Hand-over note, customer visit

The customer moulds and packs science kits for one of the big toy manufacturers, who reopens the price every year. They need a solar hybrid rover kit: a small wheeled robot with a face and two claw arms that rock while it drives. It runs on sunlight or on one AAA cell, chosen with a switch, and only goes forward. Children from five up build it at home with an adult, using a screwdriver but no solder or wet glue.

Volume is 100,000 kits a year. Parts and factory work together may cost 4.50 dollars. Bought parts should be catalogue items where possible, so that purchasing can tender them again each year.

What they expect:

- 0.15 to 0.25 m/s on a hard floor.
- Each claw rises and falls by at least 30 mm, and the two move out of step. The claws carry nothing.
- A 1.5 V supply and about 0.1 W while running, for 12 hours on an alkaline cell. In clear sun it must also run when the sun stands only 45 degrees high.
- Built, it fits a shop display bay 180 mm long, 160 wide and 160 high, however the child has left it.
- No more than 160 g with the cell in.
- Rough hands: 50 N pressed down on its back, 25 N against the face from the front, and 0.1 N m at the driven axle when a child scrubs it along the floor. Nothing may break.
- IEC 62115 for electric toys. The cell sits behind a door that needs a tool, and the door's screw stays with the door.

The cell is a standard LR03, 10.5 mm across and 44.5 long at most. The choice of processes and suppliers is open.

**Design reasoning**

**What 0.1 W has to do**

At the mass limit the rover weighs 0.16 × 9.81 = 1.6 N. With a rolling coefficient of 0.05, taken high for a dirty floor, that is 0.08 N, or 1.8 mN m on wheels of 46 mm. An arm of about 3.5 g, with its weight some 35 mm from the shoulder, needs 1.2 mN m there and about 0.4 at the axle. I therefore need 2.2 mN m before bearing friction.

A flat 300-size solar motor is a catalogue part. It gives 0.22 mN m at 2,400 rpm on 1.5 V and 70 mA. A reduction of 30 to 1 turns the axle at 80 rpm, and 80 × π × 46 mm is 11.6 m a minute, or 0.19 m/s.

A worm would do 30 to 1 in one stage. At 35% efficiency it leaves 0.22 × 30 × 0.35 = 2.3 mN m, which is nothing to spare. It would also lock when a child scrubs the rover along. Two toothed stages at 70% leave 4.6 mN m and can be driven backwards, so I take those: 8 to 40 teeth, then 8 to 48, at module 0.5. The first stage is a crown gear, so the motor can lie flat above the train with its shaft down.

Scrubbing puts 0.1 N m on the 48-tooth gear, so 0.1 / 0.012 = 8.3 N on a tooth 2.6 mm wide. With a form factor of 0.3 that is 8.3 / (2.6 × 0.5 × 0.3) = 21 MPa. The motor pinion and the axle gear are acetal and the crown gear between them is PA6, so unlike plastics run together.

**Arms from the wheels**

A second motor for the arms would double the current and break both the power and the price aims. A shaft from the gear case up to the shoulders needs more gears and holes. Instead each wheel carries a crank pin, and a flat link rocks the arm.

The shoulder lies 19 mm behind the axle and 36 above it. With a 9 mm crank, a 35.4 mm link and a 25.5 mm upper arm, the shortest and longest bars add up to 49.7 and the other two to 60.9, so the crank turns fully. The arm swings 41.6 degrees. The claw's middle, 57 mm from the shoulder, rises 37 mm. A 7 mm crank would give only 29, under the target.

The wheels push onto hexagons, so the child can set the pins 120 degrees apart, as I draw them, or exactly opposite. One wheel and one link serve both sides. Only the arms are handed. That saves two moulds, and the price talks ask for it. Six identical PP plugs hold the arms' pivots; their slit stems click behind a step in the hollow pins.

**Catching low sun**

An epoxy panel of 50 × 21 mm gives 1.5 V and 80 mA in full sun. Fixed flat on the roof, it would give 80 × cos 45° = 57 mA with the sun at 45 degrees, and the motor wants 70. So the panel must be aimed. It sits in a tray on a ball, at the end of an acetal stalk that clips onto a hinge bar. The stalk is 26.6 mm long. The tray's farthest corner lies 33.1 from the ball, so the top can reach at most 85.2 + 26.6 + 33.1 = 145 mm.

**Body, axle and the hand on top**

The body is a PP tub with 1.5 mm walls, 88 mm wide. PP is cheap, and it has to spring: the power box hooks under two bars in the roof recess, 18 mm long and 1.2 wide, which move 0.6 mm aside. The strain is 24 × 0.6 × 0.6 / 18² = 2.7%. That suits PP for a few clicks, but would whiten ABS. The stiff shells, wheels and arms are ABS.

The ABS gear case carries the whole drive and reaches out to the side walls with two outriggers. Their hooks spring over ledges on the body. The case stays open below for oiling, and two ribs reach past the gears to keep fingers and carpet off them.

The axle is 2 mm steel in plain moulded holes, since bushes would cost money and 80 rpm doesn't need them. With 50 N on the cell holder, the axle takes 50 × 26.3 / 64 = 20.5 N and the tail wheel the rest. Each wheel pushes up with 10.3 N, at mid-tread 7.2 mm outside the outrigger: 74 N mm on a section modulus of 0.785 mm³, or 94 MPa. Half-bearings under the axle beside the gear case stop its middle from dipping.

The trailing wheel snaps into a fork that slides up over the rear wall. It doesn't swivel, because the rover only goes straight.

The head slides onto a tongue on the roof and clicks. With 25 N at the eyes, the neck sees 25 × 25.2 = 630 N mm just above the chest. At 6.2 mm diameter that is 27 MPa, so I leave the neck solid there and core it only in its rings and near the top.

**Wiring without solder**

The power box holds the cell, the slide switch and a 0.4 A resettable fuse in the cell's lead. The factory solders the leads at contacts, fuse and switch. Three posts on its lid carry brass eyelets, and the child wedges bare lead ends in them with ribbed caps. Red leads from cell, panel and motor meet at one post. The switch picks whether the motor returns to the panel or to the cell.

The motor leads leave through a notch in its cover and come up through a hole in the roof. The panel's leads hang in a loop long enough for every setting. They end in spring tabs that press on the panel's pads, each pinned by a screw.

The cell cover has a tongue at one end and a necked screw at the other. The screw is driven once through a lip, which then keeps it.

**Order of building**

The factory pins the crown gear, presses the axle through its gear and the hexagons on its ends, and closes the switch lid with cement. The child seats the motor and screws its cover down, clips the case into the body, pushes on the wheels, and fits tail, links, arms and plugs. The panel, its tray and the stalk go onto the power box, the box goes into the roof, and the caps onto the posts. Then come head, cell and cover. The wheels and the plugs come off again with a firm pull.

**Check against the brief**

- Speed: to be tested. It is 0.19 m/s at the motor's rated load, but a light load on a clean floor lets it run close to 0.25.
- Claws: met, 37 mm of rise, and out of step as long as the child doesn't set both pins alike; the building sheet must show how.
- Supply: met, 1.5 V × 70 mA = 0.105 W.
- 12 hours: 12 × 70 = 840 mA h, within a usual alkaline AAA. To be tested, as the voltage sags.
- Sun at 45 degrees: to be tested. Aimed squarely, 80 mA against 70 is a thin margin, and haze will stop the rover.
- Display bay: met. Width 136.6 mm over the arms' wrists, height at most 145, length at most 160 with the stalk laid straight back.
- Mass: about 135 g, estimated from the pieces; to be weighed.
- 50 N on the back: to be tested. Over the cell the axle sees 94 MPa, but 25 × 7.2 / 0.785 = 229 with the hand right above it, so the wire must be hard-drawn: soft C10C could bend. The tail fork takes nearly 30 N, hung behind the wall.
- 25 N on the face: the neck's 27 MPa is under ABS's 40 or so, but its sharp corner at the chest can double it and needs a 0.8 mm radius. The roof tongue is to be tested.
- 0.1 N m: the gear teeth hold at about 21 MPa, where moist PA6 yields near 40. The grip of the gear and hubs on the axle is to be tested.
- IEC 62115: the door needs a screwdriver and keeps its screw. The toy as a whole is to be tested.
- Catalogue parts: met except for the necked screw, which is a special.
- Cell: met, 10.5 mm in a pocket 11.2 wide, and 44.5 in 49.9 with the spring.
- Home build: met, as solder and cement stay in the factory.
- Cost: not costed; quotes for 100,000 kits must show it against 4.50 dollars before release. One motor, plain bearings, snaps, and shared wheels, links and plugs serve it.

Weak spots still open: a cap over three leads needs about 60 N, which is an adult's thumb; the customer must still agree. A hard pinch on the body's sides takes up part of the hooks' hold, so they must be pulled while pinched, and deepened if they slip. The fuse guards against a short, but a stalled motor draws only 0.22 A and won't trip it. Its 0.33 W of heat must be measured with the wheels locked, for IEC 62115.

design.py (build123d, millimetres) builds the pieces and their assembly, and ends with product, the parts list, where each made piece names the folder of its shop programs. Its other words: bodies: what moves as one, the first standing still; joins: how the copies of a body hold; joints: a tree, each at 0 in the pose drawn; after: joints that move first; holds_by: the pair that keeps a setting, or hand, or load; loops: pins that close a linkage; couples: gears, screws, belts and cables; rolls: how it runs on the floor; cables: drawn only; order: each copy with the way it comes from, and how far; show: about six seconds of the product at work; set: formed after fitting; along: threaded on before the wire is fixed; yearly: how many are made in a year; spec: the ratings, loads, sizes and flows of such a product; turn: leaves its place by turning; drives: what moves each axis; tools: tool points with their payload; tolerances: datums, sizes and fits that matter, by piece. Part 1 of 3:

FILE: design.py
"""Solar hybrid rover kit: one motor drives two wheels, whose crank pins rock two claw arms. It faces -x."""
import functools
from math import acos, atan2, cos, degrees, hypot, pi, radians, sin, sqrt, tan

from build123d import *


# ---- mouldings and fits
WALL = 1.3
DRAFT, PIN_DRAFT = 0.6, 0.7
SHUT_OFF = 3.5  # lean of the windows' edges, where the mould's halves shut on each other
BLEND, SIDE_BLEND = 0.6, 0.8  # radii of inside corners: at a floor, and between two sides
ON_KNURL, ON_SHAFT, ON_PIN = 0.08, 0.06, 0.02  # interference on the axle's knurls, the motor's shaft and the gear pin
PRESSED_BORE = [-0.04, 0.025]  # limits of the moulded bores that drive by their grip
CLIP_GRIP, BALL_GRIP = 0.2, 0.26  # how much closer than bar and ball the springy clip and jaws are moulded
SLIP, SNUG = 0.15, 0.06  # play of seats that only locate, and of those that must not wobble
PLAY = 0.2  # end play at each side of a pivot
LEAD_IN = 0.3
SCREW_D, SCREW_L, SCREW_HEAD_D = 2.2, 6, 4.2  # 2.2 x 6 pan head for plastics
PILOT_D, SCREW_HOLE_D, HEAD_ROOM_D = 1.8, 2.5, 4.7
STEM_TIP, STEM_BARB, STEM_SLIT = 1.3, 0.25, 1  # the plugs' split stems: length past the catch, its depth, and the slit
STEM_PLAY = 0.2  # room past a seated plug's barbs, so that they always click in

# ---- large wheels; heights on a wheel count outward from its inner edge
WHEEL_D, WHEEL_W, WHEEL_Y = 46, 14, 46
AXLE_X, AXLE_Z = -12, WHEEL_D / 2
TREAD_RIBS, TREAD_DEPTH, TREAD_W = 100, 0.35, 12.8
DISH_D, DISH_FLOOR, VANE_TOP, VANES = 37.2, 10.5, 13, 8
HUB_D, HUB_START = 13.2, 4
HEX_AF, HEX_L, HEX_CORE_D, HEX_CORE_R = 9, 6.2, 1.8, 3
HEX_CORNER, HEX_COLLAR_D, HEX_COLLAR_H = 0.6, 4, 1.5
HEX_RIBS, HEX_RIB_D, HEX_RIB_GRIP, HEX_PLAY = 3, 1.2, 0.04, 0.1  # only three ribs in the socket grip the hexagon
CRANK_R = 9
CRANK_LEFT, CRANK_RIGHT = 0, 120  # from the rear, upward; the hexagons take the wheels in steps of 60, and 180 sets the pins opposite

# ---- pivots, links and plugs
PIN_D, PIN_HOLE_D, PIN_BORE_D, PIN_FOOT_D = 5, 5.3, 3, 7
LINK_L, LINK_W, LINK_T, LINK_Y = 35.4, 9.5, 1.4, 61
PLUG_D, PLUG_T, PLUG_COLLAR = 9.8, 1.4, 0.5
PLUG_STEM_D, PLUG_GRIP, BARB_ROOM_D, BARB_ROOM_L = 2.9, 3.6, 3.7, 1.6  # the stem, its length to the catch
SHOULDER_CORE_D = 2.4

# ---- arms; heights on an arm count outward from the forearm's axis
SHOULDER_X, SHOULDER_Z, ARM_Y = 7, 59, 63
UPPER_ARM, FOREARM, ARM_BEND = 25.5, 36.4, 46
BOSS_D, BOSS_IN, BOSS_OUT, BOSS_HUB = 13, -13, -0.6, -3.1
BOSS_RIBS, BOSS_RIB_END, BOSS_RIB_BORE = 6, -10, 7.5  # ribs in the cup steady the arm on the pin's foot
ELBOW_D, HOOD_END, ELBOW_IN, ELBOW_OUT = 13.2, -7.4, 0.4, 2.7
HOOD, LINK_SWING = (189, 353), (237, 264, 292)  # the hood's ends, and the link's places, in degrees about the elbow
UPPER_AXIS, LIMB_D, LIMB_SLOT = -4.7, 6.4, 2.8
ELBOW_WEB_Y, ELBOW_WEB_TOP, ELBOW_WEB_LEAN, ELBOW_WEB_CORE = (-2.5, 2.8), 2.1, (6.8, 3.4), -2.8  # a cored web slopes from the elbow's rim to the upper arm, behind the disc
RING_L, RING_PITCH = 2.8, 5.4
UPPER_RING_D, UPPER_RINGS = 9.4, (8.3, 13.4)  # from the shoulder
FORE_RING_D, FORE_RING_START, FORE_RINGS = 8.3, 8.2, 3
WRIST_D, WRIST_AT, WRIST_T = 10.6, 24.3, 1.4
CLAW_BORE, CLAW_T, CLAW_RIM, CLAW_WEB = 9.5, 6, 1.05, 1.4
CLAW_CORNERS = [(7.9, 1.5), (5, 7.1), (-3.6, 8.7), (-9.4, 3.6), (-11.2, 3.6)]  # about its bore

# ---- body: a tub of four flat arcs with round corners
RIM_Z, ROOF_Z, ROOF_BLEND, BODY_WALL = AXLE_Z + 1.2, 70.5, 6, 1.5
BODY_FRONT, BODY_REAR, BODY_HALF, BODY_WIDEST = -37.5, 47, 44, 6
FRONT_ARC, SIDE_ARC, REAR_ARC, FRONT_CORNER, REAR_CORNER = 120, 150, 160, 24, 18
WIRE_HOLE_X, WIRE_HOLE = -8.6, (4, 8)
TONGUE_L, TONGUE_W, TONGUE_LOW, TONGUE_TOP, TONGUE_POST = 11, 9.2, 1.7, 6.1, 4  # heights above the roof; its rear stands on a hollow post
TONGUE_BLEND, WEDGE_FOOT, WEDGE_TOP, ROOF_RIB_H = 1, 4.8, 2, 6
TONGUE_CORNER = 0.9  # it clears the rounded corners of the head's channel
SEAT_OUT, SEAT_W, SEAT_H, LUG_T, LUG_H = 43.7, 6, 5.6, 1.5, 3.6  # ledges on the side walls that the outriggers hook over
HOOK_W, HOOK_BARB, HOOK_PLAY, JAW_GAP, JAW_H = 4, 0.55, 0.15, 0.1, 4.5  # the ears' hooks, and the jaws that back the wall
TAIL_SEAT, TAIL_SEAT_H, BARB, TAIL_LUG = 0.6, 8.5, 0.5, (1.8, 2)  # ledge on the rear wall for the tail fork, between two lugs
BARB_PLAY = 0.25  # room past the fork's barb, so that it always clicks in

# ---- gears
MODULE, PINION_TEETH, CROWN_TEETH, SPUR_TEETH = 0.5, 8, 40, 48
SHIFT, PINION_ADDENDUM, DEDENDUM, PRESSURE_ANGLE, BACKLASH = 0.4, 0.9, 1.3, 20, 0.08
CROWN_RATIO, SPUR_RATIO = CROWN_TEETH / PINION_TEETH, SPUR_TEETH / PINION_TEETH
CENTRES = MODULE * (SPUR_TEETH + PINION_TEETH) / 2
CROWN_IN, CROWN_OUT, CROWN_TIP, CROWN_FACE, CROWN_T = 9.9, 11.1, -1.68, -2.8, 1.2  # radii, and places along its pin
CROWN_FLOAT, CROWN_PAD_GAP = 0.3, 0.06  # it runs against its left rib, and a pad there backs its rim at the mesh
SPUR_FROM, SPUR_W, SPUR_WEB_SINK, SPUR_HUB_D = -0.2, 2.6, 0.6, 4.8
RING_GATE_D, RELIEF_D, RELIEF_DEEP = 2.6, 3.6, 0.6  # the stub of the axle gear's gate runs in a relief of the left rib
SPUR_ASIDE = 1.05  # it goes in so far ahead of its place, clear of the crown gear's pinion
PINION_L, PINION_Z = 5, AXLE_Z + CROWN_IN - 1
AXLE_D, AXLE_L, BEARING_D = 2, 110, 2.2
GEAR_KNURL_D, GEAR_KNURL_L, END_KNURL_D, END_KNURL_L = 2.12, 8, 1.9, 6.4  # over the crests: the ends and the shank pass the gear's bore freely
GEAR_PIN_D, GEAR_PIN_L, GEAR_PIN_HEAD = 1.5, 14, (2.6, 0.6)  # knurled under its head

# ---- gear case; its sizes count from the axle
CASE_PARTING, CASE_BOTTOM, CASE_TOP = -3, -10, 13
CASE_FRONT, CASE_REAR, CASE_HALF = -7.5, 19.5, 19.4
HUMP_FRONT, HUMP_HALF, HUMP_R, HUMP_EDGE, WING_HALF, WING_CORNER = -14.8, 8, 13, 1.8, 14.5, 1.8
MOTOR_SEAT, CUP_TOP, CUP_BORE, COLUMN_D = 15.5, 21, 24.6, 27.6
CHEEK_IN, CHEEK_T, ACCESS_D = 4.7, 2.1, 3  # the ribs that carry the gears
KEEL_Z, KEEL_FLAT = -13.3, (-4, 18)  # they reach 1 below the teeth, and wall the gears in
SADDLE_W, SADDLE_T = 4.8, 2  # half bearings under the axle
EAR_PITCH, EAR_D, EAR_FLOOR, POST_D = 32.6, 7, 1.2, 5.8
RIGGER_W, RIGGER_EAR_T, RIGGER_EAR_TOP, GUSSET = 10, 1.5, 8.5, (8, 6.5)
RIGGER_EAR_TIP, EAR_DRAFT = 0.8, 0.12  # the ear tapers, so that it springs
MOTOR_D, MOTOR_H, MOTOR_BOSS_D, MOTOR_SHAFT_D = 24.4, 12.3, 6.2, 2  # RF-300 can
MOTOR_SLACK, PIP_D, PIP_R = 0.3, 1.2, 9  # room over the can, which three crush pips take up
MOTOR_HOLES, MOTOR_HOLE_D, MOTOR_PEG_D, MOTOR_PEG_H = 16, 1.4, 1.2, 1  # pegs in its two M1.7 mounting holes take its torque
MOTOR_X, MOTOR_Z = AXLE_X + CENTRES, AXLE_Z + MOTOR_SEAT
COVER_H = MOTOR_SEAT + MOTOR_H + MOTOR_SLACK + WALL - CUP_TOP
SPIGOT_D, SPIGOT_L, SOCKET_RIB, MOTOR_NOTCH = 7, 4.5, 6.6, 4
SOCKET_GAP = 0.4  # the body rests on the outriggers, and its socket only steadies the cover

# ---- tail; its sizes count from the small wheel's axis
TAIL_D, TAIL_W, TAIL_RIBS, TAIL_SPOKES = 22, 7.5, 44, 8
TAIL_WEB, TAIL_SPOKE_T = 1.2, 1
TAIL_X, TAIL_Z = BODY_REAR + 5, TAIL_D / 2
STUB_D, STUB_END, CLIP_BORE, CLIP_THROAT, CLIP_D = 3.2, 8, 3.45, 2.7, 6
FORK_W, FORK_GAP, FORK_DEEP = 12, 9, 9

# ---- head; its sizes count from the foot of the neck, on the roof
NECK_X, NECK_D, NECK_RING_D, NECK_RINGS, NECK_RING_L = -24.5, 6.2, 8.2, (9.3, 16.2), 3.8
EYE_Y, EYE_Z, EYE_D, EYE_T, PUPIL_D, PUPIL_T = 16.2, 33, 15.5, 0.8, 9.6, 0.4
FACE_RIM_X, FACE_X, FACE_D, FACE_RIM, WAIST, WAIST_ARC = -7.9, -7, 21.2, 1.2, 12.6, 32
BARREL_X, BARREL_STEPS, BARREL_BORE = -5.4, ((23.8, -0.4), (21, 3.3), (18, 6.6)), 15.6  # diameter and rear end of each step
CHEST_W, CHEST_TOP, CHEST_FRONT, CHEST_BACK, CHEST_REAR = 12, 7.8, -16, -13.2, 4
CHEST_RIBS, CHEST_RIB_L = (-0.6, -3), 7.6
TOOTH_W, TOOTH_L, TOOTH_H = 4, 3.4, 0.5  # the tooth under the chest that clicks into the roof's window
GRILLE_W, GRILLE_H, GRILLE_Z, GRILLE_FRONT, GRILLE_BACK = 31, 14.4, -14.1, -16.8, -14
SLOTS, SLOT_PITCH, SLOT_W, SLOT_H = 5, 5.35, 3.1, 9.2

# ---- power unit; its heights count from the floor of the roof's recess
BOX_Z, BOX_H, BOX_END_H, LID_T = 66, 14, 15.6, 1.2
BOX_FRONT, BOX_STEP, BOX_REAR, BOX_HALF, HOLDER_HALF = -4.7, 18.8, 32.6, 25.2, 35.5
LID_SEAM_X = -2.4
LATCH_X, LATCH_Y, LATCH_W, LATCH_T, LATCH_BARB, LATCH_BAR = 13, 9.5, 4, 1.4, 0.7, (18, 1.2)  # two hooks, and the spring bars in the roof that they catch under
LATCH_RIB, LATCH_PLAY = (26, 1), 0.3  # a rib under each bar makes it give sideways, not down; room past the barb
PEGS, PEG_D, PEG_POST_D, PEG_H = [(0.3, -20), (0.3, 20), (15.3, -15.1), (15.3, 20)], 2.3, 3.3, 1.7
TERMINAL_X, TERMINAL_PITCH, TERMINAL_D, TERMINAL_H = 3.9, 13.3, 7.4, 7
EYELET_D, EYELET_BORE, EYELET_GRIP, EYELET_RIM_D, EYELET_RIM_T, EYELET_FLARE_D = 4, 3.2, 3, 5.6, 0.3, 5
CAP_D, CAP_H, CAP_FLUTES = 7.8, 3.8, 8
CAP_GAP, CAP_STEM_D, CAP_TIP_D, CAP_WEDGE_L = 1, 3, 2, 1.4  # room for the leads under the head; the stem, and its full length in the eyelet
CAP_RIBS, CAP_RIB_D, CAP_RIB_LEAD, CAP_RIB_GRIP = 3, 0.8, 1, 0.045  # crush ribs centre the stem and grip the eyelet
FLUTE_D, FLUTE_DEPTH = 6, 0.45
SWITCH_X, SWITCH_Z, SWITCH_BODY, SWITCH_PINS = 8, 8.3, (11.6, 6, 5.6), 3  # SS-12 slide switch
KNOB, KNOB_OUT, THROW, WINDOW_X, WINDOW_W, WINDOW_FLARE = (3.6, 3), 3.8, SWITCH_PINS, 8.5, 7.8, 5
FUSE_X, FUSE_D, FUSE_T, FUSE_PITCH, FUSE_LEG = 7, 7.4, 3.1, 5.1, 7.5  # radial PTC fuse
CELL_X, CELL_Z, CELL_D, CELL_L = (BOX_STEP + BOX_REAR) / 2, 8.4, 10.3, 44.3  # IEC LR03 (AAA)
POCKET_PLUS, POCKET_MINUS, POCKET_W = 20.5, -30.8, 11.2
CONTACT_W, CONTACT_H, CONTACT_T, CONTACT_HOLE, CONTACT_HOLE_D = 10.6, 11, 0.4, (-2.4, -5.5), 1.5  # about the cell's axis
DIMPLE_D, DIMPLE_H = 2.4, 0.6  # it reaches the shortest IEC pip, 0.8, between the guides, and centres the spring
SPRING_D, SPRING_WIRE, SPRING_FREE = 4.6, 0.4, 9  # its end coil lands on the smallest minus contact of an IEC LR03, 4.3 across
SPRING_L = POCKET_PLUS - POCKET_MINUS - 2 * CONTACT_T - DIMPLE_H - CELL_L
COVER_END, COVER_SCREW_Y, COVER_EAR_D, COVER_TONGUE = -32.4, 26.5, 9, (6, 1.6)
CAPTIVE_L, CAPTIVE_THREAD, CAPTIVE_NECK_D, CAPTIVE_LIP_D = 10, 4.4, 1.5, 1.8  # necked screw, captive behind a lip as IEC 62115 asks
CAPTIVE_SEAT = BOX_END_H - 2
DECK_H = CAPTIVE_SEAT - CAPTIVE_L + CAPTIVE_THREAD
WIRE_GAPS, WIRE_GAP_W, SADDLES, COVER_LUGS = (-7, 16), 1.8, (-12, 8), (-14, -29, -42)  # places along the cell
LID_NOTCH, CORNER_SLIT, CORNER_SLIT_H = (3, 6.4), (1.6, 3.4), 11
GATE_NOTCH = (4.4, 2)  # the left gap widens at its top, and takes the stub of the lid's gate
HINGE_X, HINGE_Z, BAR_D, BRACKET_R, BRACKET_GAP, BRACKET_T, BRACKET_SLOPE = 42.2, 85.2, 3.2, 2.8, 8.4, 1.7, 48

# ---- stalk, tray and panel; heights on the tray count from its underside
STALK_L, STALK_W, STALK_T, STALK_CLIP_W, STALK_THROAT = 26.6, 4, 3.5, 8, 2.8
BALL_D, BALL_NECK_D, BALL_FLATS = 6, 2.3, 5.5  # two flats keep the gate's stub inside the sphere
BALL_CORE_D, BALL_CORE_L = 2, 4.2  # the ball is cored from its tip
STALK_LEAN, TRAY_ROLL = 35, 25
TRAY_L, TRAY_W, TRAY_H, TRAY_FLOOR, TRAY_WALL = 53, 23.4, 5, 1.2, 1
SOCKET_X, SOCKET_DROP, JAW_W, JAW_T, JAW_CORNER = -5.6, 4.6, 4.6, 1.2, 1.8
JAW_LIP, JAW_SPREAD, JAW_MOUTH = 1.2, 0.36, 0.4  # the lips' depth under the ball's middle, how far the ball spreads them, and their lead-in
TRAY_BOSS_X, TRAY_BOSS_Y, TRAY_BOSS_D, TRAY_BOSS_H = 7, -20.5, 6.8, 7
TRAY_SCREW_SEAT = -5.5  # seated, a screw's point stays 0.7 under the panel
LIP_Y, LIP_L, LIP_REACH, GUIDE_GAP = (-10, 10), 5, 0.9, 7
CLICK_W, CLICK_L, CLICK_SLIT, CLICK_BARB, GUIDE_X, LEAD_NOTCH = 9.2, 10, 1.8, 0.6, (6.2, 10.2), (4, 1.5)
PANEL_L, PANEL_W, PANEL_BOARD, PANEL_T = 50, 21, 1, 3
CLICK_PLAY, LIP_Z = 0.3, TRAY_FLOOR + PANEL_BOARD + SLIP  # the barb clicks behind a long panel, and a thick one passes under the lips
TAB_W, TAB_T, TAB_Z, TAB_HOLE_D, TAB_REAR = 3.6, 0.2, -1.3, 2.3, -3  # spring tabs; their lengths count from the screw
TAB_FOLD, TAB_FOLD_R, TAB_RISE, TAB_FREE = 3.2, 0.75, 6, 11  # the leaf is folded back, and rises by 6 degrees as fitted and 17 when free
TAB_TIP, TAB_TIP_TURN, TAB_BEND_R = 0.6, 25, 0.4
CRIMP_Y, CRIMP_FLAT, CRIMP_LEG = (-5.8, -3.8), 0.8, 0.3  # wings that grip the lead's insulation
WIRE_D = 0.9  # 28 AWG leads


# ---- sketches and features that the pieces share
def rect(x0, x1, y0, y1, r=0):
    with BuildSketch() as s:
        with Locations(((x0 + x1) / 2, (y0 + y1) / 2)):
            RectangleRounded(abs(x1 - x0), abs(y1 - y0), r) if r else Rectangle(abs(x1 - x0), abs(y1 - y0))
    return s.sketch


def disc(d, x=0, y=0):
    with BuildSketch() as s:
        with Locations((x, y)):
            Circle(d / 2)
    return s.sketch


def poly(points):
    """A polygon; a third number at a corner rounds it."""
    turn = sum(a[0] * b[1] - a[1] * b[0] for a, b in zip(points, points[1:] + points[:1]))
    with BuildSketch() as s:
        Polygon(*[p[:2] for p in points[::1 if turn > 0 else -1]], align=None)
        for x, y, *r in points:
            if r:
                fillet(s.vertices().sort_by_distance((x, y, 0))[0], r[0])
    return s.sketch


def polar(r, angle):
    return r * cos(radians(angle)), r * sin(radians(angle))


def pad(sketch, start, end, draft=DRAFT, on=Plane.XY, mode=Mode.ADD):
    """Extrudes a sketch along the normal of `on`, from `start`, where it is largest, to `end`."""
    solid = extrude(sketch, amount=abs(end - start), dir=(0, 0, 1), taper=draft, mode=Mode.PRIVATE)
    solid = on.offset(start).location * (solid if end > start else solid.mirror(Plane.XY))
    return solid if mode == Mode.PRIVATE else add(solid, mode=mode)


def pocket(sketch, mouth, floor, draft=DRAFT, on=Plane.XY):
    pad(sketch, mouth, floor, draft, on, Mode.SUBTRACT)


def is_sharp(shape, edge):
    normals = [f.normal_at(edge.position_at(0.5)) for f in shape.faces() if edge in f.edges()]
    return normals[0].get_angle(normals[-1]) > 5


def blend(room, mouth=(0, 0, -1)):
    """A room that is open toward `mouth`, rounded between its sides and then round its floor."""
    room, way = room.solid(), Axis((0, 0, 0), mouth)
    corners = [e for e in room.edges() if abs(e.tangent_at(0.5).dot(way.direction)) > 0.9 and is_sharp(room, e)]
    if corners:
        room = room.fillet(SIDE_BLEND, corners)
    return room.fillet(BLEND, room.faces().sort_by(way)[0].edges())


def blended_pocket(sketch, mouth, floor, draft=DRAFT, on=Plane.XY, mode=Mode.SUBTRACT):
    """A pocket with rounded inside corners."""
    room = blend(pad(sketch, mouth, floor, draft, on, Mode.PRIVATE), on.z_dir * (mouth - floor))
    return room if mode == Mode.PRIVATE else add(room, mode=mode)


def turned(points, on=Plane.XY, mode=Mode.ADD):
    """Revolves a profile of (radius, height) about the normal of `on`."""
    solid = on.location * revolve(Plane.XZ * poly(points), Axis.Z, mode=Mode.PRIVATE)
    return solid if mode == Mode.PRIVATE else add(solid, mode=mode)


def bore(d, mouth, floor, on=Plane.XY, lead=LEAD_IN, draft=0):
    """A hole with a lead-in at its mouth."""
    narrow = d / 2 - (abs(floor - mouth) - lead) * tan(radians(draft))
    turned([(0, mouth), (d / 2 + lead, mouth), (d / 2, mouth + (lead if floor > mouth else -lead)), (narrow, floor), (0, floor)], on, Mode.SUBTRACT)


def at(x, y):
    return Plane((x, y, 0))


def sideways(x, z, side):
    """A plane on the middle of the rover whose normal points to its right (1) or left (-1)."""
    return Plane((x, 0, z), x_dir=(1, 0, 0), z_dir=(0, side, 0))


def pivot_pin(root, foot, end, on, deep=None):
    """A stepped hollow pin: a part turns on it, and a plug's barbs click behind the step in its bore, which opens at `deep`."""
    foot_r, r = PIN_FOOT_D / 2, PIN_D / 2
    turned([(0, root), (foot_r + (foot - root) * tan(radians(DRAFT)), root), (foot_r, foot), (r, foot), (r - (end - foot) * tan(radians(DRAFT)), end - LEAD_IN), (r - LEAD_IN, end), (0, end)], on)
    step, room = end - PLUG_GRIP, BARB_ROOM_D / 2
    bore(PIN_BORE_D, end, step, on, 0.2)
    if deep is not None:
        turned([(0, deep), (room + (step - deep) * tan(radians(PIN_DRAFT)), deep), (room, step), (0, step)], on, Mode.SUBTRACT)


def split_stem(d, hole, grip):
    """A stem below z = 0 that is slit into two legs. Their barbs come out behind `grip`, with backs at 80 degrees, so that a firm pull frees them."""
    r, end, reach = d / 2, -grip - STEM_TIP, (hole - d) / 2 + STEM_BARB
    back = -grip - STEM_PLAY - STEM_BARB / tan(radians(80))
    turned([(0, 0), (r, 0), (r, end + 0.7), (r - 0.2, end), (0, end)])
    for side in (-1, 1):
        turned([(0, back + 0.6 / tan(radians(80))), (r - 0.6, back + 0.6 / tan(radians(80))), (r, back), (r, back - 0.2), (r - reach - 0.1, end), (0, end)], at(side * reach, 0))
    pocket(rect(-STEM_SLIT / 2 - 0.03, STEM_SLIT / 2 + 0.03, -d, d), end, 0)


def ringed(d, ring_d, start, end, rings, length):
    """The profile of a rod with rounded rings on it."""
    steps = [p for a in rings for p in ((d / 2, a), (ring_d / 2, a + 0.1, 0.4), (ring_d / 2, a + length - 0.1, 0.4), (d / 2, a + length))]
    return [(0, start), (d / 2, start), *steps, (d / 2, end), (0, end)]


def tread(d, ribs, start, end, draft=1):
    """A ribbed tyre face, largest at `start`."""
    sections = []
    for z, r in ((start, d / 2), (end, d / 2 - abs(end - start) * tan(radians(draft)))):
        ribbed = [Edge.make_three_point_arc(*[(*polar(r - TREAD_DEPTH * abs(part), (k + part / 2) * 360 / ribs), z) for part in (-1, 0, 1)]) for k in range(ribs)]
        sections.append(Face(Wire(ribbed)))
    loft(sections, ruled=True)


def half_tooth(teeth, shift, r):
    """Half the angle, in radians, that an involute tooth spans at radius r."""
    a = radians(PRESSURE_ANGLE)
    base = MODULE * teeth / 2 * cos(a)
    b = acos(min(1, base / r))
    return (pi / 2 + 2 * shift * tan(a) - BACKLASH / 2 / MODULE) / teeth + tan(a) - a - tan(b) + b


def gear_outline(teeth, shift, addendum):
    """Involute spur teeth, one of them on +x."""
    pitch = MODULE * teeth / 2
    root, tip = pitch + MODULE * (shift - DEDENDUM), pitch + MODULE * (shift + addendum)
    low = max(root, pitch * cos(radians(PRESSURE_ANGLE)))
    radii = [low + (tip - low) * f for f in (0, 0.15, 0.4, 0.7, 1)]
    half = [degrees(half_tooth(teeth, shift, r)) for r in radii]
    with BuildSketch() as s:
        with BuildLine():
            for k in range(teeth):
                a, step = k * 360 / teeth, 360 / teeth
                for way in (-1, 1):
                    Spline([polar(r, a + way * h) for r, h in zip(radii, half)])
                    if low > root:
                        Line(polar(root, a + way * half[0]), polar(low, a + way * half[0]))
                Line(polar(tip, a - half[-1]), polar(tip, a + half[-1]))
                ThreePointArc(polar(root, a + half[0]), polar(root, a + step / 2), polar(root, a + step - half[0]))
        make_face()
    return s.sketch


def body_outline(inset=0):
    with BuildSketch() as s:
        with Locations((BODY_FRONT + FRONT_ARC, 0)):
            Circle(FRONT_ARC - inset)
        for x, y, r in ((BODY_REAR - REAR_ARC, 0, REAR_ARC), (BODY_WIDEST, SIDE_ARC - BODY_HALF, SIDE_ARC), (BODY_WIDEST, BODY_HALF - SIDE_ARC, SIDE_ARC)):
            with Locations((x, y)):
                Circle(r - inset, mode=Mode.INTERSECT)
        fillet([v for v in s.vertices() if v.X < 0 and abs(v.Y) > 20], FRONT_CORNER - inset)
        fillet([v for v in s.vertices() if v.X > BODY_WIDEST + 20 and abs(v.Y) > 20], REAR_CORNER - inset)
    return s.sketch


def side_wall(x, inset=0):
    """Half the body's width at x, at its rim."""
    return sqrt((SIDE_ARC - inset) ** 2 - (x - BODY_WIDEST) ** 2) - SIDE_ARC + BODY_HALF


def box_outline(grow=0):
    """The T of switch box and cell holder."""
    half = [(BOX_FRONT - grow, BOX_HALF + grow, 2.6 + grow), (BOX_STEP - grow, BOX_HALF + grow), (BOX_STEP - grow, HOLDER_HALF + grow, 4 + grow), (BOX_REAR + grow, HOLDER_HALF + grow, 4 + grow)]
    return poly(half + [(x, -y, *r) for x, y, *r in half[::-1]])


def tub(inset):
    """The body's outside, or the room in it."""
    with BuildPart() as p:
        pad(body_outline(inset), RIM_Z, ROOF_Z - inset)
        fillet(p.edges().group_by(Axis.Z)[-1], ROOF_BLEND - inset)
    return p.part


# ---- body and head
TONGUE_ROOT, FACE_BACK = NECK_X + CHEST_REAR, BARREL_X + 0.5
SHOULDER_END = ARM_Y + BOSS_OUT + PLAY
RECESS_GROW = -(BOX_Z + BOX_H - ROOF_Z) * tan(radians(DRAFT)) + SLIP


def tongue_window():
    return rect(TONGUE_ROOT - TONGUE_L - 0.3, TONGUE_ROOT - TONGUE_POST, -TONGUE_W / 2 - 0.3, TONGUE_W / 2 + 0.3)


def post_core():
    return rect(TONGUE_ROOT - TONGUE_POST + 2.4, TONGUE_ROOT + 1.5, 2 - TONGUE_W / 2, TONGUE_W / 2 - 2)


def barb_room(side):
    """The room for the plug's barbs in a shoulder pin: a slot from above, under the arm's cup."""
    step, r = SHOULDER_END - PLUG_GRIP, BARB_ROOM_D / 2
    slot = disc(BARB_ROOM_D, 0, SHOULDER_Z) + poly([(-r, SHOULDER_Z), (r, SHOULDER_Z), (r + 0.1, SHOULDER_Z + PIN_FOOT_D), (-r - 0.1, SHOULDER_Z + PIN_FOOT_D)])
    return pad(Pos(SHOULDER_X, 0) * slot, -side * step, -side * (step - BARB_ROOM_L), 0, Plane.XZ, Mode.PRIVATE)


@functools.cache
def make_body():
    under_roof, under_recess = ROOF_Z - BODY_WALL, BOX_Z - BODY_WALL
    socket_end = AXLE_Z + CUP_TOP + COVER_H + SOCKET_GAP
    with BuildPart() as p:
        add(tub(0))
        add(tub(BODY_WALL), mode=Mode.SUBTRACT)
        # recess for the power unit
        pad(box_outline(BODY_WALL), under_roof - 0.9, under_recess)
        add(pad(box_outline(BODY_WALL), under_roof - 0.9, ROOF_Z, 0, mode=Mode.PRIVATE) & tub(BODY_WALL / 2))
        pocket(box_outline(RECESS_GROW), ROOF_Z, BOX_Z)
        for side in (-1, 1):  # two slits leave a ribbed spring bar for each of its hooks
            pad(rect(LATCH_X - LATCH_RIB[0] / 2, LATCH_X + LATCH_RIB[0] / 2, side * (LATCH_Y + 0.1), side * (LATCH_Y + 0.1 + LATCH_BAR[1])), under_recess, under_recess - LATCH_RIB[1])
            for y0, y1 in ((LATCH_Y - LATCH_T - LATCH_BARB, LATCH_Y + 0.1), (LATCH_Y + 0.1 + LATCH_BAR[1], LATCH_Y + 1.4 + LATCH_BAR[1])):
                pocket(rect(LATCH_X - LATCH_BAR[0] / 2, LATCH_X + LATCH_BAR[0] / 2, side * y0, side * y1, 0.5), BOX_Z, under_recess, 0)
        pocket(rect(WIRE_HOLE_X - WIRE_HOLE[0] / 2, WIRE_HOLE_X + WIRE_HOLE[0] / 2, -WIRE_HOLE[1] / 2, WIRE_HOLE[1] / 2, 0.8), ROOF_Z, under_roof, 0)
        # ribbed socket for the motor cover's spigot
        pad(disc(SPIGOT_D + 2.8, MOTOR_X), under_recess, socket_end)
        for angle in (45, 135):
            pad(Pos(MOTOR_X, 0) * Rot(0, 0, angle) * rect(-SOCKET_RIB, SOCKET_RIB, -0.6, 0.6), under_recess, socket_end)
        bore(SPIGOT_D, socket_end, socket_end + SPIGOT_L + 0.5, at(MOTOR_X, 0))
        pocket(disc(SPIGOT_D, MOTOR_X), socket_end + SPIGOT_L + 0.5, under_recess)
        # tongue that the head slides on, over a window that lets the core form it
        pocket(tongue_window(), ROOF_Z, under_roof - 0.5, 0)
        pad(rect(-TONGUE_W / 2, TONGUE_W / 2, ROOF_Z + TONGUE_LOW, ROOF_Z + TONGUE_TOP, TONGUE_CORNER), TONGUE_ROOT, TONGUE_ROOT - TONGUE_L, on=Plane.YZ)
        chamfer(p.faces().filter_by(Plane.YZ).filter_by_position(Axis.X, TONGUE_ROOT - TONGUE_L - 0.01, TONGUE_ROOT - TONGUE_L + 0.01).edges(), LEAD_IN)
        post = TONGUE_ROOT - TONGUE_POST
        wedge = [(TONGUE_ROOT, ROOF_Z), (TONGUE_ROOT + WEDGE_FOOT, ROOF_Z), (TONGUE_ROOT + WEDGE_TOP, ROOF_Z + TONGUE_TOP), (TONGUE_ROOT, ROOF_Z + TONGUE_TOP)]
        pad(poly(wedge), -TONGUE_W / 2, TONGUE_W / 2, 0, Plane.XZ)
        pad(rect(-TONGUE_W / 2, TONGUE_W / 2, ROOF_Z - 1, ROOF_Z + TONGUE_TOP), TONGUE_ROOT, post, on=Plane.YZ)
        under = ROOF_Z + TONGUE_LOW + (TONGUE_POST + TONGUE_BLEND) * tan(radians(DRAFT))
        cove = rect(post - TONGUE_BLEND, post + 0.5, under - TONGUE_BLEND, under + 0.5) - disc(2 * TONGUE_BLEND, post - TONGUE_BLEND, under - TONGUE_BLEND)
        pad(cove, TONGUE_CORNER - TONGUE_W / 2, TONGUE_W / 2 - TONGUE_CORNER, 0, Plane.XZ)
        pad(rect(post, TONGUE_ROOT + 3.2, -TONGUE_W / 2 - 1, TONGUE_W / 2 + 1), under_roof, under_roof - ROOF_RIB_H)  # the post's foot
        pocket(post_core(), under_roof - ROOF_RIB_H, ROOF_Z + TONGUE_TOP - 2, 1)
        for side in (-1, 1):
            # rib that carries the tongue's root to the front wall and the recess
            rib = rect(BODY_FRONT, BOX_FRONT - 1, side * (TONGUE_W / 2 + 0.3), side * (TONGUE_W / 2 + 0.3 + BODY_WALL))
            add(pad(rib, ROOF_Z, under_roof - ROOF_RIB_H, mode=Mode.PRIVATE) & tub(BODY_WALL / 2))
            # shoulder pin
            pin = sideways(SHOULDER_X, SHOULDER_Z, side)
            pivot_pin(BODY_HALF - 1, ARM_Y + BOSS_HUB - PLAY, SHOULDER_END, pin)
            add(barb_room(side), mode=Mode.SUBTRACT)
            pocket(disc(SHOULDER_CORE_D), SHOULDER_END - PLUG_GRIP - BARB_ROOM_L, BODY_HALF + 0.3, PIN_DRAFT, pin)
            # ledge for the outrigger's hook, between two lugs
            pad(rect(AXLE_X - SEAT_W / 2, AXLE_X + SEAT_W / 2, side * (side_wall(AXLE_X) - 0.8), side * SEAT_OUT), RIM_Z, RIM_Z + SEAT_H, 0)
            for way in (-1, 1):
                near = AXLE_X + way * (RIGGER_W / 2 + 0.1)
                pad(rect(near, near + way * LUG_T, side * (side_wall(near) - 0.7), side * (SEAT_OUT + RIGGER_EAR_T)), RIM_Z, RIM_Z + LUG_H)
            # lug beside the tail fork
            near = (FORK_W + SLIP) / 2
            pad(rect(BODY_REAR - 0.9, BODY_REAR + TAIL_SEAT + TAIL_LUG[0], side * near, side * (near + TAIL_LUG[1])), RIM_Z, RIM_Z + TAIL_SEAT_H + 1)
        fillet([e for e in p.edges().filter_by_position(Axis.Z, RIM_Z + LUG_H - 0.01, RIM_Z + LUG_H + 0.01) if abs(e.center().Y) > SEAT_OUT + RIGGER_EAR_T - 0.1], 0.6)
        # ledge for the tail fork's barb
        pad(rect(BODY_REAR - 0.8, BODY_REAR + TAIL_SEAT, -FORK_W / 2 - 0.5, FORK_W / 2 + 0.5), RIM_Z, RIM_Z + TAIL_SEAT_H)
    return p.part


def face_outline(inset=0):
    """Two rounds joined by a waist."""
    with BuildSketch() as s:
        with Locations((0, EYE_Z)):
            Rectangle(2 * EYE_Y, FACE_D - 2)
        with Locations(*[(0, EYE_Z + way * (WAIST / 2 + WAIST_ARC)) for way in (-1, 1)]):
            Circle(WAIST_ARC + inset, mode=Mode.SUBTRACT)
        add(rect(-10, 10, EYE_Z - FACE_D, EYE_Z + FACE_D), mode=Mode.INTERSECT)
        with Locations((-EYE_Y, EYE_Z), (EYE_Y, EYE_Z)):
            Circle(FACE_D / 2 - inset)
    return s.sketch


def chest_relief():
    """What the chest leaves free for the body's front and roof."""
    return poly([(CHEST_BACK, -30), (CHEST_BACK, 0, ROOF_BLEND), (CHEST_REAR + 10, 0.3), (CHEST_REAR + 10, -30)])


@functools.cache
def make_head():
    front, web_top = Plane.YZ, EYE_Z + 2.5
    grille = [-GRILLE_W / 2, GRILLE_W / 2, GRILLE_Z - GRILLE_H / 2, GRILLE_Z + GRILLE_H / 2]
    with BuildPart() as p:
        # chest, which hugs the body, with the channel for the roof's tongue
        chest = poly([(-CHEST_W / 2, grille[3] - 1), (CHEST_W / 2, grille[3] - 1), (CHEST_W / 2, CHEST_TOP, 1.5), (-CHEST_W / 2, CHEST_TOP, 1.5)])
        pad(chest, 0, CHEST_FRONT, on=front)
        fillet(p.edges().group_by(Axis.X)[0].filter_by_position(Axis.Z, -5, CHEST_TOP), 0.6)
        pad(chest, 0, CHEST_REAR, on=front)
        pocket(chest_relief(), -CHEST_W, CHEST_W, 0, Plane.XZ)
        half, high = (TONGUE_W + SNUG) / 2, TONGUE_TOP + SNUG / 2
        blended_pocket(rect(-half, half, TONGUE_LOW - SNUG / 2, high), CHEST_REAR, CHEST_FRONT + WALL, on=front)
        pocket(rect(-half, half, -1, high), CHEST_REAR, CHEST_REAR - TONGUE_POST - TONGUE_BLEND, on=front)
        blended_pocket(rect(WALL - CHEST_W / 2 + 0.2, CHEST_W / 2 - WALL - 0.2, grille[3] + 0.5, -2 * TOOTH_H), CHEST_BACK + ROOF_BLEND + 1, CHEST_FRONT + WALL, on=front)
        tooth = tongue_window().bounding_box().min.X - NECK_X + 0.1
        pad(poly([(tooth, 0.5), (tooth, -TOOTH_H), (tooth + 0.8, -TOOTH_H), (tooth + TOOTH_L, 0.2), (tooth + TOOTH_L, 0.5)]), -TOOTH_W / 2, TOOTH_W / 2, 0, Plane.XZ)
        for z in CHEST_RIBS:
            pad(rect(-CHEST_RIB_L / 2, CHEST_RIB_L / 2, z - 0.5, z + 0.5, 0.4), CHEST_FRONT, CHEST_FRONT - 0.9, 5, front)
        # grille: a rim round five blind slots
        pad(rect(*grille, 2.2), GRILLE_BACK, GRILLE_FRONT, on=front)
        pocket(rect(grille[0] + 1, grille[1] - 1, grille[2] + 1, grille[3] - 1, 1.3), GRILLE_FRONT, GRILLE_FRONT + 0.5, 5, front)
        for k in range(SLOTS):
            y = (k - (SLOTS - 1) / 2) * SLOT_PITCH
            pocket(rect(y - SLOT_W / 2, y + SLOT_W / 2, GRILLE_Z - SLOT_H / 2, GRILLE_Z + SLOT_H / 2, 0.4), GRILLE_FRONT, GRILLE_BACK - 1, 1, front)
        # face with its rim, and the stepped barrels behind it
        pad(face_outline(), FACE_BACK, FACE_RIM_X, 0, front)
        fillet(p.faces().filter_by(Plane.YZ).filter_by_position(Axis.X, FACE_RIM_X - 0.01, FACE_RIM_X + 0.01).edges(), 0.4)
        pocket(face_outline(FACE_RIM), FACE_RIM_X, FACE_X, 0, front)
        steps, start = [], BARREL_X
        for d, end in BARREL_STEPS:
            steps += [(d / 2, start, 0.5) if start == BARREL_X else (d / 2, start), (d / 2 - (end - start) * tan(radians(1.5)), end, 0.4)]
            start = end
        for side in (-1, 1):
            turned([(0, BARREL_X), *steps, (0, start)], Plane((0, side * EYE_Y, EYE_Z), z_dir=(1, 0, 0)))
        # neck, tied to face and barrels by a web, cored from behind, and solid where it is thin and most bent
        web_low = EYE_Z - WAIST / 2 - 0.5
        pad(poly([(FACE_BACK, web_low), (0, web_low - 0.1), (0, web_top - 0.1), (FACE_BACK, web_top)]), -7, 7, 0, Plane.XZ)
        turned(ringed(NECK_D, NECK_RING_D, CHEST_TOP - 0.5, web_top - 0.3, NECK_RINGS, NECK_RING_L))
        for z0, z1 in (*[(z + 0.4, z + NECK_RING_L - 0.4) for z in NECK_RINGS], (NECK_RINGS[-1] + NECK_RING_L + 1.2, web_top - 1.6)):
            blended_pocket(rect(-LIMB_SLOT / 2, LIMB_SLOT / 2, z0, z1), NECK_RING_D / 2, -1.4, on=front)
        blended_pocket(rect(-EYE_Y + 3, EYE_Y - 3, web_low + WALL + 0.3, web_top - WALL - 0.1), start, FACE_X + WALL + 0.3, on=front)
        for side in (-1, 1):
            blended_pocket(disc(BARREL_BORE, side * EYE_Y, EYE_Z), start, FACE_X + WALL + 0.3, on=front)
    return p.part


# ---- drive
def case_outline(inset=0):
    return rect(CASE_FRONT + inset, CASE_REAR - inset, inset - CASE_HALF, CASE_HALF - inset, 2.5 - inset)


def case_block(inset):
    """The gear case above its parting, or the room in it: a box, the motor's column and the hump over the axle gear."""
    with BuildPart() as p:
        pad(rect(HUMP_FRONT + inset, 4, inset - HUMP_HALF, HUMP_HALF - inset), CASE_PARTING, MOTOR_SEAT - inset)
        fillet(p.edges().group_by(Axis.Z)[-1].sort_by(Axis.X)[0], HUMP_R - inset)
        fillet([e for e in p.edges() if abs(e.center().Y) > HUMP_HALF - inset - 0.5 and e.center().X < 3 and e.center().Z > CASE_PARTING + 1], HUMP_EDGE - inset)
        pad(case_outline(inset), CASE_PARTING, CASE_TOP - inset)
        pad(disc(COLUMN_D - 2 * inset, CENTRES), CASE_PARTING, MOTOR_SEAT - inset if inset else CUP_TOP)
    return p.part


RIB_IN, RIB_OUT, HOOK_Z = CHEEK_IN - 0.15, CHEEK_IN + CHEEK_T + 0.15, RIM_Z - AXLE_Z + SEAT_H + HOOK_PLAY
HOOK_FOOT_W = HOOK_W + 2 * (HOOK_Z - CASE_PARTING) * tan(radians(SHUT_OFF))


def rib_slab(y0, y1):
    """A slab with the draft of the ribs that carry the gears."""
    return pad(rect(3 * CASE_FRONT, 40, y0, y1), MOTOR_SEAT - WALL, KEEL_Z - 0.5, mode=Mode.PRIVATE)


def case_rooms():
    """The rooms beside, between and before the ribs, with rounded corners."""
    column = pad(disc(COLUMN_D - 2 * WALL, CENTRES), CASE_PARTING, MOTOR_SEAT - WALL, mode=Mode.PRIVATE)
    box = pad(case_outline(WALL), CASE_PARTING, CASE_TOP - WALL, mode=Mode.PRIVATE)
    beside = [blend(room - rib_slab(-side * CASE_HALF * 2, side * RIB_OUT)) for room in (column, box) for side in (-1, 1)]
    between = (case_block(WALL) - [rib_slab(side * RIB_IN, side * CASE_HALF * 2) for side in (-1, 1)]).solid()
    between = between.fillet(BLEND, [e for e in between.edges() if e.center().Z > CASE_PARTING + 0.1 and (abs(e.center().Y) > RIB_IN - 0.1 or e.center().X > CENTRES + MOTOR_D / 3)])
    nose = case_block(WALL + 0.05) & pad(rect(2 * HUMP_FRONT, CASE_FRONT + 0.5, -CASE_HALF, CASE_HALF), CASE_PARTING, MOTOR_SEAT, mode=Mode.PRIVATE)
    return [*beside, between, nose]


def under_hook(side):
    """The room under an ear's hook, which widens down through the outrigger's floor."""
    return pad(rect(-HOOK_FOOT_W / 2, HOOK_FOOT_W / 2, side * (SEAT_OUT - 3), side * (SEAT_OUT + 0.9)), CASE_PARTING, HOOK_Z, SHUT_OFF, mode=Mode.PRIVATE)

@functools.cache
def make_gear_case():
    """It is open below, where the gears are oiled; two ribs reach down past their teeth."""
    shelf, half = RIM_Z - AXLE_Z, RIGGER_W / 2
    ear_in, ear_out = SEAT_OUT + 0.02, SEAT_OUT + RIGGER_EAR_T
    with BuildPart() as p:
        add(case_block(0))
        for side in (-1, 1):
            pad(disc(POST_D, CENTRES, side * EAR_PITCH / 2), CASE_TOP, CUP_TOP)
            bore(PILOT_D, CUP_TOP, CUP_TOP - SCREW_L, at(CENTRES, side * EAR_PITCH / 2), draft=PIN_DRAFT)
        for room in case_rooms():
            add(room, mode=Mode.SUBTRACT)
        # motor cup
        blended_pocket(disc(CUP_BORE + 0.15, CENTRES), CUP_TOP, MOTOR_SEAT, 1)
        pocket(disc(MOTOR_BOSS_D + 0.1, CENTRES), MOTOR_SEAT, MOTOR_SEAT - WALL, 0)
        for side in (-1, 1):
            pad(disc(MOTOR_PEG_D, CENTRES, side * MOTOR_HOLES / 2), MOTOR_SEAT, MOTOR_SEAT + MOTOR_PEG_H, 3)
        # skirts before and behind the gears
        nose, inner = ([(CASE_FRONT + d, WING_HALF), (CASE_FRONT + d, HUMP_HALF - d), (HUMP_FRONT + d, HUMP_HALF - d, HUMP_EDGE - d)][::way] for d, way in ((0.05, 1), (WALL - 0.05, -1)))
        pad(poly(nose + [(x, -y, *r) for x, y, *r in nose[::-1] + inner[::-1]] + inner), CASE_PARTING, CASE_BOTTOM)
        fillet([e for e in p.edges().group_by(Axis.Z)[0] if abs(e.center().Y) > WING_HALF - 0.3], WING_CORNER)
        pad((disc(COLUMN_D, CENTRES) - disc(COLUMN_D - 2 * WALL, CENTRES)) & rect(CASE_REAR + 1, 40, -20, 20), CASE_PARTING, CASE_BOTTOM)
        keel = [(CASE_FRONT, MOTOR_SEAT), (CASE_FRONT + 0.3, CASE_BOTTOM + 0.1), (KEEL_FLAT[0], KEEL_Z, 3), (KEEL_FLAT[1], KEEL_Z, 3), (CENTRES + COLUMN_D / 2 - 2.6, CASE_BOTTOM + 0.1), (CENTRES + COLUMN_D / 2, CASE_BOTTOM + 0.1), (CENTRES + COLUMN_D / 2, MOTOR_SEAT)]
        within = case_block(WALL / 2) + pad(case_outline(0.1) + disc(COLUMN_D - WALL, CENTRES), CASE_PARTING, KEEL_Z - 1, mode=Mode.PRIVATE)
        within &= pad(poly(keel), -CASE_HALF, CASE_HALF, 0, Plane.XZ, Mode.PRIVATE)
        pad(rect(CENTRES - 1.5, CENTRES + 1.5, -CHEEK_IN - 0.5, CROWN_FACE - CROWN_T - CROWN_PAD_GAP), MOTOR_SEAT - WALL, CROWN_IN - 0.4)
        for side in (-1, 1):
            # rib that carries the crown gear's pin and the middle of the axle
            add(rib_slab(side * RIB_IN, side * RIB_OUT) & within)
            pad(rect(CASE_FRONT + 0.3, CASE_FRONT + WALL - 0.05, side * (CHEEK_IN + 1), side * (HUMP_HALF - 0.5)), CASE_PARTING, CASE_BOTTOM)
            bore(GEAR_PIN_D - ON_PIN, CHEEK_IN + CHEEK_T + 0.1, CHEEK_IN - 0.2, sideways(CENTRES, 0, side))
            pocket(disc(ACCESS_D), CASE_HALF, CASE_HALF - WALL - 0.2, 0, sideways(CENTRES, 0, side))
            # outrigger: a channel with gussets; rigid jaws back the body's wall, and the ear springs out over its ledge
            pad(rect(-half, half, side * (CASE_HALF - 0.1), side * ear_out), CASE_PARTING, CASE_PARTING + WALL, 0)
            add(under_hook(side), mode=Mode.SUBTRACT)
            for way in (-1, 1):
                jaw, land = side_wall(AXLE_X + way * (half - WALL / 2) - WALL / 2, BODY_WALL) - JAW_GAP, shelf + JAW_H
                rail = [(CASE_HALF - 0.5, CASE_PARTING), (ear_out, CASE_PARTING), (ear_out, shelf), (jaw, shelf), (jaw, land), (jaw - 0.8, RIGGER_EAR_TOP), (jaw - 2, RIGGER_EAR_TOP), (jaw - 6, shelf), (CASE_HALF + GUSSET[0], shelf), (CASE_HALF - 0.5, shelf + GUSSET[1])]
                blade = pad(poly([(side * y, z) for y, z in rail]), way * (half - WALL), way * half, 0, Plane.YZ, Mode.PRIVATE)
                add(blade & pad(rect(way * (half - WALL), way * half, -50, 50), CASE_PARTING, CASE_TOP, mode=Mode.PRIVATE))
            lean = 0.2
            ear = pad(poly([(-half, CASE_PARTING), (half, CASE_PARTING), (half - lean, RIGGER_EAR_TOP, half - 0.4), (lean - half, RIGGER_EAR_TOP, half - 0.4)]), -50, 50, 0, Plane.XZ, Mode.PRIVATE)
            root, tip = (ear_in + EAR_DRAFT, CASE_PARTING), (ear_in + 2 * EAR_DRAFT, RIGGER_EAR_TOP)
            section = [root, (ear_out, CASE_PARTING), (tip[0] + RIGGER_EAR_TIP, RIGGER_EAR_TOP), tip]
            barb = [(ear_in - HOOK_BARB, HOOK_Z), (ear_in, HOOK_Z), root, (ear_in + 0.5, CASE_PARTING), (ear_in + 0.5, RIGGER_EAR_TOP), tip, (ear_in - HOOK_BARB, HOOK_Z + 0.3)]
            edge = [(HOOK_FOOT_W / 2, CASE_PARTING), (HOOK_W / 2, HOOK_Z), (HOOK_W / 2, RIGGER_EAR_TOP)]
            hook = ear & pad(poly(edge + [(-x, z) for x, z in edge[::-1]]), -50, 50, 0, Plane.XZ, Mode.PRIVATE)
            for outline, face in ((section, ear), (barb, hook)):
                add(face & pad(poly([(side * y, z) for y, z in outline]), -half, half, 0, Plane.YZ, Mode.PRIVATE))
            bore(BEARING_D, ear_out, ear_in - 0.1, sideways(0, 0, side), 0.4)
            # saddle that holds the axle from below
            pad(rect(-SADDLE_W / 2, SADDLE_W / 2, side * (CASE_HALF - 0.3), side * (CASE_HALF + SADDLE_T)), CASE_PARTING + WALL, 0)
            pocket(disc(BEARING_D), CASE_HALF + SADDLE_T, CASE_HALF, 0, sideways(0, 0, side))
        fillet([e for e in p.edges().filter_by(Axis.Y).filter_by_position(Axis.Z, CASE_PARTING + WALL - 0.01, CASE_PARTING + WALL + 0.01) if abs(abs(e.center().X) - half + WALL) < 0.1], BLEND)
        # relief in the left rib, open downward
        r = RELIEF_D / 2
        relief = poly([(r + 0.2, KEEL_Z), (r, r, r), (-r - SPUR_ASIDE, r, r), (-r - SPUR_ASIDE - 0.2, KEEL_Z)])
        add(pad(relief, 0, CHEEK_IN + CHEEK_T, 0, Plane.XZ, Mode.PRIVATE) - rib_slab(-RIB_IN - RELIEF_DEEP, -CASE_HALF), mode=Mode.SUBTRACT)
        # the axle bears upward in open slots
        with BuildSketch(Plane.XZ):
            Circle(BEARING_D / 2)
            add(poly([(-BEARING_D / 2, 0), (BEARING_D / 2, 0), (BEARING_D / 2 + 0.2, KEEL_Z), (-BEARING_D / 2 - 0.2, KEEL_Z)]))
        extrude(amount=CASE_HALF, both=True, mode=Mode.SUBTRACT)
    return p.part


def motor_notch():
    """The way out for the motor's leads, which widens toward the cover's rim."""
    return pad(rect(-CUP_BORE, -CUP_BORE / 2 + 2, -MOTOR_NOTCH / 2, MOTOR_NOTCH / 2), 0, COVER_H - WALL, SHUT_OFF, mode=Mode.PRIVATE)


@functools.cache
def make_motor_cover():
    with BuildPart() as p:
        with BuildSketch() as outline:
            Circle(CUP_BORE / 2 + WALL)
            with Locations((0, -EAR_PITCH / 2), (0, EAR_PITCH / 2)):
                Circle(EAR_D / 2)
            fillet([v for v in outline.vertices() if CUP_BORE / 2 < abs(v.Y) < EAR_PITCH / 2 - 1], BLEND)
        extrude(amount=COVER_H, taper=DRAFT)
        for side in (-1, 1):
            pocket(disc(HEAD_ROOM_D + 0.1, 0, side * EAR_PITCH / 2), COVER_H, EAR_FLOOR)
            pocket(disc(SCREW_HOLE_D, 0, side * EAR_PITCH / 2), EAR_FLOOR, 0, 0)
        blended_pocket(disc(CUP_BORE + 0.1), 0, COVER_H - WALL)
        add(motor_notch(), mode=Mode.SUBTRACT)
        for k in range(3):
            pad(disc(PIP_D, *polar(PIP_R, 120 * k)), COVER_H - WALL, COVER_H - WALL - MOTOR_SLACK, 50)
        r, top = (SPIGOT_D - SLIP) / 2, COVER_H + SPIGOT_L
        turned([(0, COVER_H - 0.5), (r + 1, COVER_H - 0.5), (r + 1, COVER_H), (r, COVER_H, BLEND), (r, top - 0.5), (r - LEAD_IN, top), (0, top)])
        pocket(disc(SPIGOT_D - 2 * WALL), top, COVER_H - WALL)
    return p.part


@functools.cache
def make_motor_pinion():
    with BuildPart() as p:
        extrude(gear_outline(PINION_TEETH, SHIFT, PINION_ADDENDUM), amount=PINION_L, dir=(0, 0, 1))
        bore(MOTOR_SHAFT_D - ON_SHAFT, PINION_L, 0, lead=0.15)
    return p.part


def crown_tooth(r):
    """A crown tooth's section at radius r: the rack that rolls on the motor's pinion there, as tall as its root and base circles allow."""
    rolling, base = r / CROWN_RATIO, MODULE * PINION_TEETH / 2 * cos(radians(PRESSURE_ANGLE))
    slope, tip = tan(acos(base / rolling)), min(CROWN_TIP, -base**2 / rolling)
    half = rolling * (pi / PINION_TEETH - half_tooth(PINION_TEETH, SHIFT, rolling)) - BACKLASH / 2
    top, foot = (half - slope * (z + rolling) for z in (tip, CROWN_FACE))
    return Plane.YZ.offset(r) * poly([(-foot, CROWN_FACE), (foot, CROWN_FACE), (top, tip), (-top, tip)])


@functools.cache
def make_crown_gear():
    thrust, end, back = 0.02 - CHEEK_IN, CHEEK_IN - CROWN_FLOAT, CROWN_FACE - CROWN_T
    with BuildPart() as p:
        turned([(0, thrust), (1.9, thrust), (2, back), (CROWN_OUT + 0.1, back), (CROWN_OUT + 0.1, CROWN_FACE), (0, CROWN_FACE)])
        tooth = loft([crown_tooth(r) for r in (CROWN_IN, (CROWN_IN + CROWN_OUT) / 2, CROWN_OUT)], ruled=True, mode=Mode.PRIVATE)
        with PolarLocations(0, CROWN_TEETH):
            add(tooth)
        pad(gear_outline(PINION_TEETH, SHIFT, PINION_ADDENDUM), CROWN_FACE, end, 0)
        for mouth in (thrust, end):  # a straight bore, so that it doesn't rock
            bore(GEAR_PIN_D + SNUG, mouth, 0, lead=0.1)
    return p.part


@functools.cache
def make_axle_gear():
    end, top = CHEEK_IN - 0.15, SPUR_FROM + SPUR_W
    with BuildPart() as p:
        pad(gear_outline(SPUR_TEETH, -SHIFT, 1), SPUR_FROM, top, 0)
        for face, way in ((SPUR_FROM, 1), (top, -1)):
            pocket(disc(MODULE * SPUR_TEETH - 4.6), face, face + way * SPUR_WEB_SINK, 5)
            pad(disc(SPUR_HUB_D), face + way * SPUR_WEB_SINK, -way * end)
        bore(GEAR_KNURL_D - ON_KNURL, end, -end)
    return p.part


def axle_profile():
    """Radius and place along the axle, with ramps up to the gear's knurl and down to those of the hubs."""
    r, knurl, end_r, end = AXLE_D / 2, GEAR_KNURL_D / 2, END_KNURL_D / 2, AXLE_L / 2
    half = [(knurl, GEAR_KNURL_L / 2), (r, GEAR_KNURL_L / 2 + LEAD_IN), (r, end - END_KNURL_L - LEAD_IN), (end_r, end - END_KNURL_L), (end_r, end - LEAD_IN), (end_r - 0.2, end), (0, end)]
    return [(x, -z) for x, z in half[::-1]] + half


@functools.cache
def make_axle():
    # straight knurls under the gear and both hubs, drawn plain at their crests
    with BuildPart() as p:
        turned(axle_profile())
    return p.part


@functools.cache
def make_gear_pin():
    r, (head_d, head_t) = GEAR_PIN_D / 2, GEAR_PIN_HEAD
    with BuildPart() as p:
        turned([(0, -GEAR_PIN_L), (r - 0.15, -GEAR_PIN_L), (r, 0.3 - GEAR_PIN_L), (r, 0), (head_d / 2, 0), (head_d / 2, head_t, 0.2), (0, head_t)])
    return p.part


@functools.cache
def make_hex_hub():
    deep = AXLE_L / 2 - WHEEL_Y - HUB_START
    with BuildPart() as p:
        with BuildSketch():
            RegularPolygon(HEX_AF / 2, 6, major_radius=False)
        extrude(amount=HEX_L, taper=DRAFT)
        fillet(p.edges().filter_by_position(Axis.Z, 1, HEX_L - 1), HEX_CORNER)
        chamfer(p.edges().group_by(Axis.Z)[-1], LEAD_IN)
        pad(disc(HEX_COLLAR_D), 0, -HEX_COLLAR_H, 2)
        bore(END_KNURL_D - ON_KNURL, -HEX_COLLAR_H, deep, lead=0.2)
        for k in range(6):
            pocket(disc(HEX_CORE_D, *polar(HEX_CORE_R, 60 * k)), 0, deep, 1)
    return p.part


def vane(inner, outer, inset=0, half=90 / VANES):
    """One sector of a wheel's dish, on +x."""
    apex = inset / sin(radians(half))
    wedge = poly([(apex, 0), (30, -(30 - apex) * tan(radians(half))), (30, (30 - apex) * tan(radians(half)))])
    return wedge & (disc(2 * outer) - disc(2 * inner))


@functools.cache
def make_wheel():
    r, dish, hub = WHEEL_D / 2 - TREAD_DEPTH, DISH_D / 2, HUB_D / 2
    web, roof = DISH_FLOOR - 1.2, WHEEL_W - WALL
    with BuildPart() as p:
        tread(WHEEL_D, TREAD_RIBS, 0, TREAD_W)
        turned([(0, TREAD_W), (r - 0.25, TREAD_W), (r - 0.3, WHEEL_W, 1), (0, WHEEL_W)])
        turned([(hub, WHEEL_W), (hub + 0.1, DISH_FLOOR), (dish - 0.1, DISH_FLOOR), (dish, WHEEL_W)], mode=Mode.SUBTRACT)
        turned([(0, 0), (r - 1.1, 0), (r - 1.35, roof), (dish + 1.2, roof), (dish + 1.1, web), (hub, web), (hub - 0.1, HUB_START), (0, HUB_START)], mode=Mode.SUBTRACT)
        raised = pad(vane(hub - 0.5, dish + 0.5), DISH_FLOOR, VANE_TOP, 1, mode=Mode.PRIVATE)
        hollow = pad(vane(8.2, dish - 0.1, 1), web, VANE_TOP - 1.2, 0, mode=Mode.PRIVATE)
        with PolarLocations(0, VANES):
            add(raised)
        with PolarLocations(0, VANES - 1, 360 / VANES, 360 - 360 / VANES):
            add(hollow, mode=Mode.SUBTRACT)
        pocket(vane(CRANK_R + 3, dish - 0.1, 1), web, VANE_TOP - 1.2, 0)
        pivot_pin(DISH_FLOOR, LINK_Y - WHEEL_Y - PLAY, LINK_Y - WHEEL_Y + LINK_T + PLAY, at(CRANK_R, 0), web)
        # socket for the hexagon hub, which stops on a ledge; the wheel pushes on and pulls off with about 25 N
        with BuildSketch(Plane.XY.offset(HUB_START)):
            RegularPolygon((HEX_AF + HEX_PLAY) / 2, 6, major_radius=False)
        extrude(amount=HEX_L, taper=DRAFT, mode=Mode.SUBTRACT)
        chamfer(p.faces().filter_by(Plane.XY).filter_by_position(Axis.Z, HUB_START - 0.01, HUB_START + 0.01)[0].inner_wires()[0].edges(), LEAD_IN)
        crest = HEX_AF / 2 - HEX_L * tan(radians(DRAFT)) - HEX_RIB_GRIP
        for k in range(HEX_RIBS):
            pad(disc(HEX_RIB_D, *polar(crest + HEX_RIB_D / 2, 90 + k * 360 / HEX_RIBS)), HUB_START + HEX_L, HUB_START + 2 * LEAD_IN)
        pocket(disc(HEX_AF - 1), HUB_START + HEX_L, roof, 1)
    return p.part


# ---- arms
@functools.cache
def make_link():
    with BuildPart() as p:
        with BuildSketch():
            SlotCenterPoint((LINK_L / 2, 0), (0, 0), LINK_W)
        extrude(amount=LINK_T)
        fillet(p.edges().group_by(Axis.Z)[-1], 0.3)
        pivot_pin(LINK_T, ARM_Y + ELBOW_IN - LINK_Y - PLAY, ARM_Y + ELBOW_OUT - LINK_Y + PLAY, at(LINK_L, 0), 0)
        bore(PIN_HOLE_D, 0, LINK_T, lead=0.2)
    return p.part
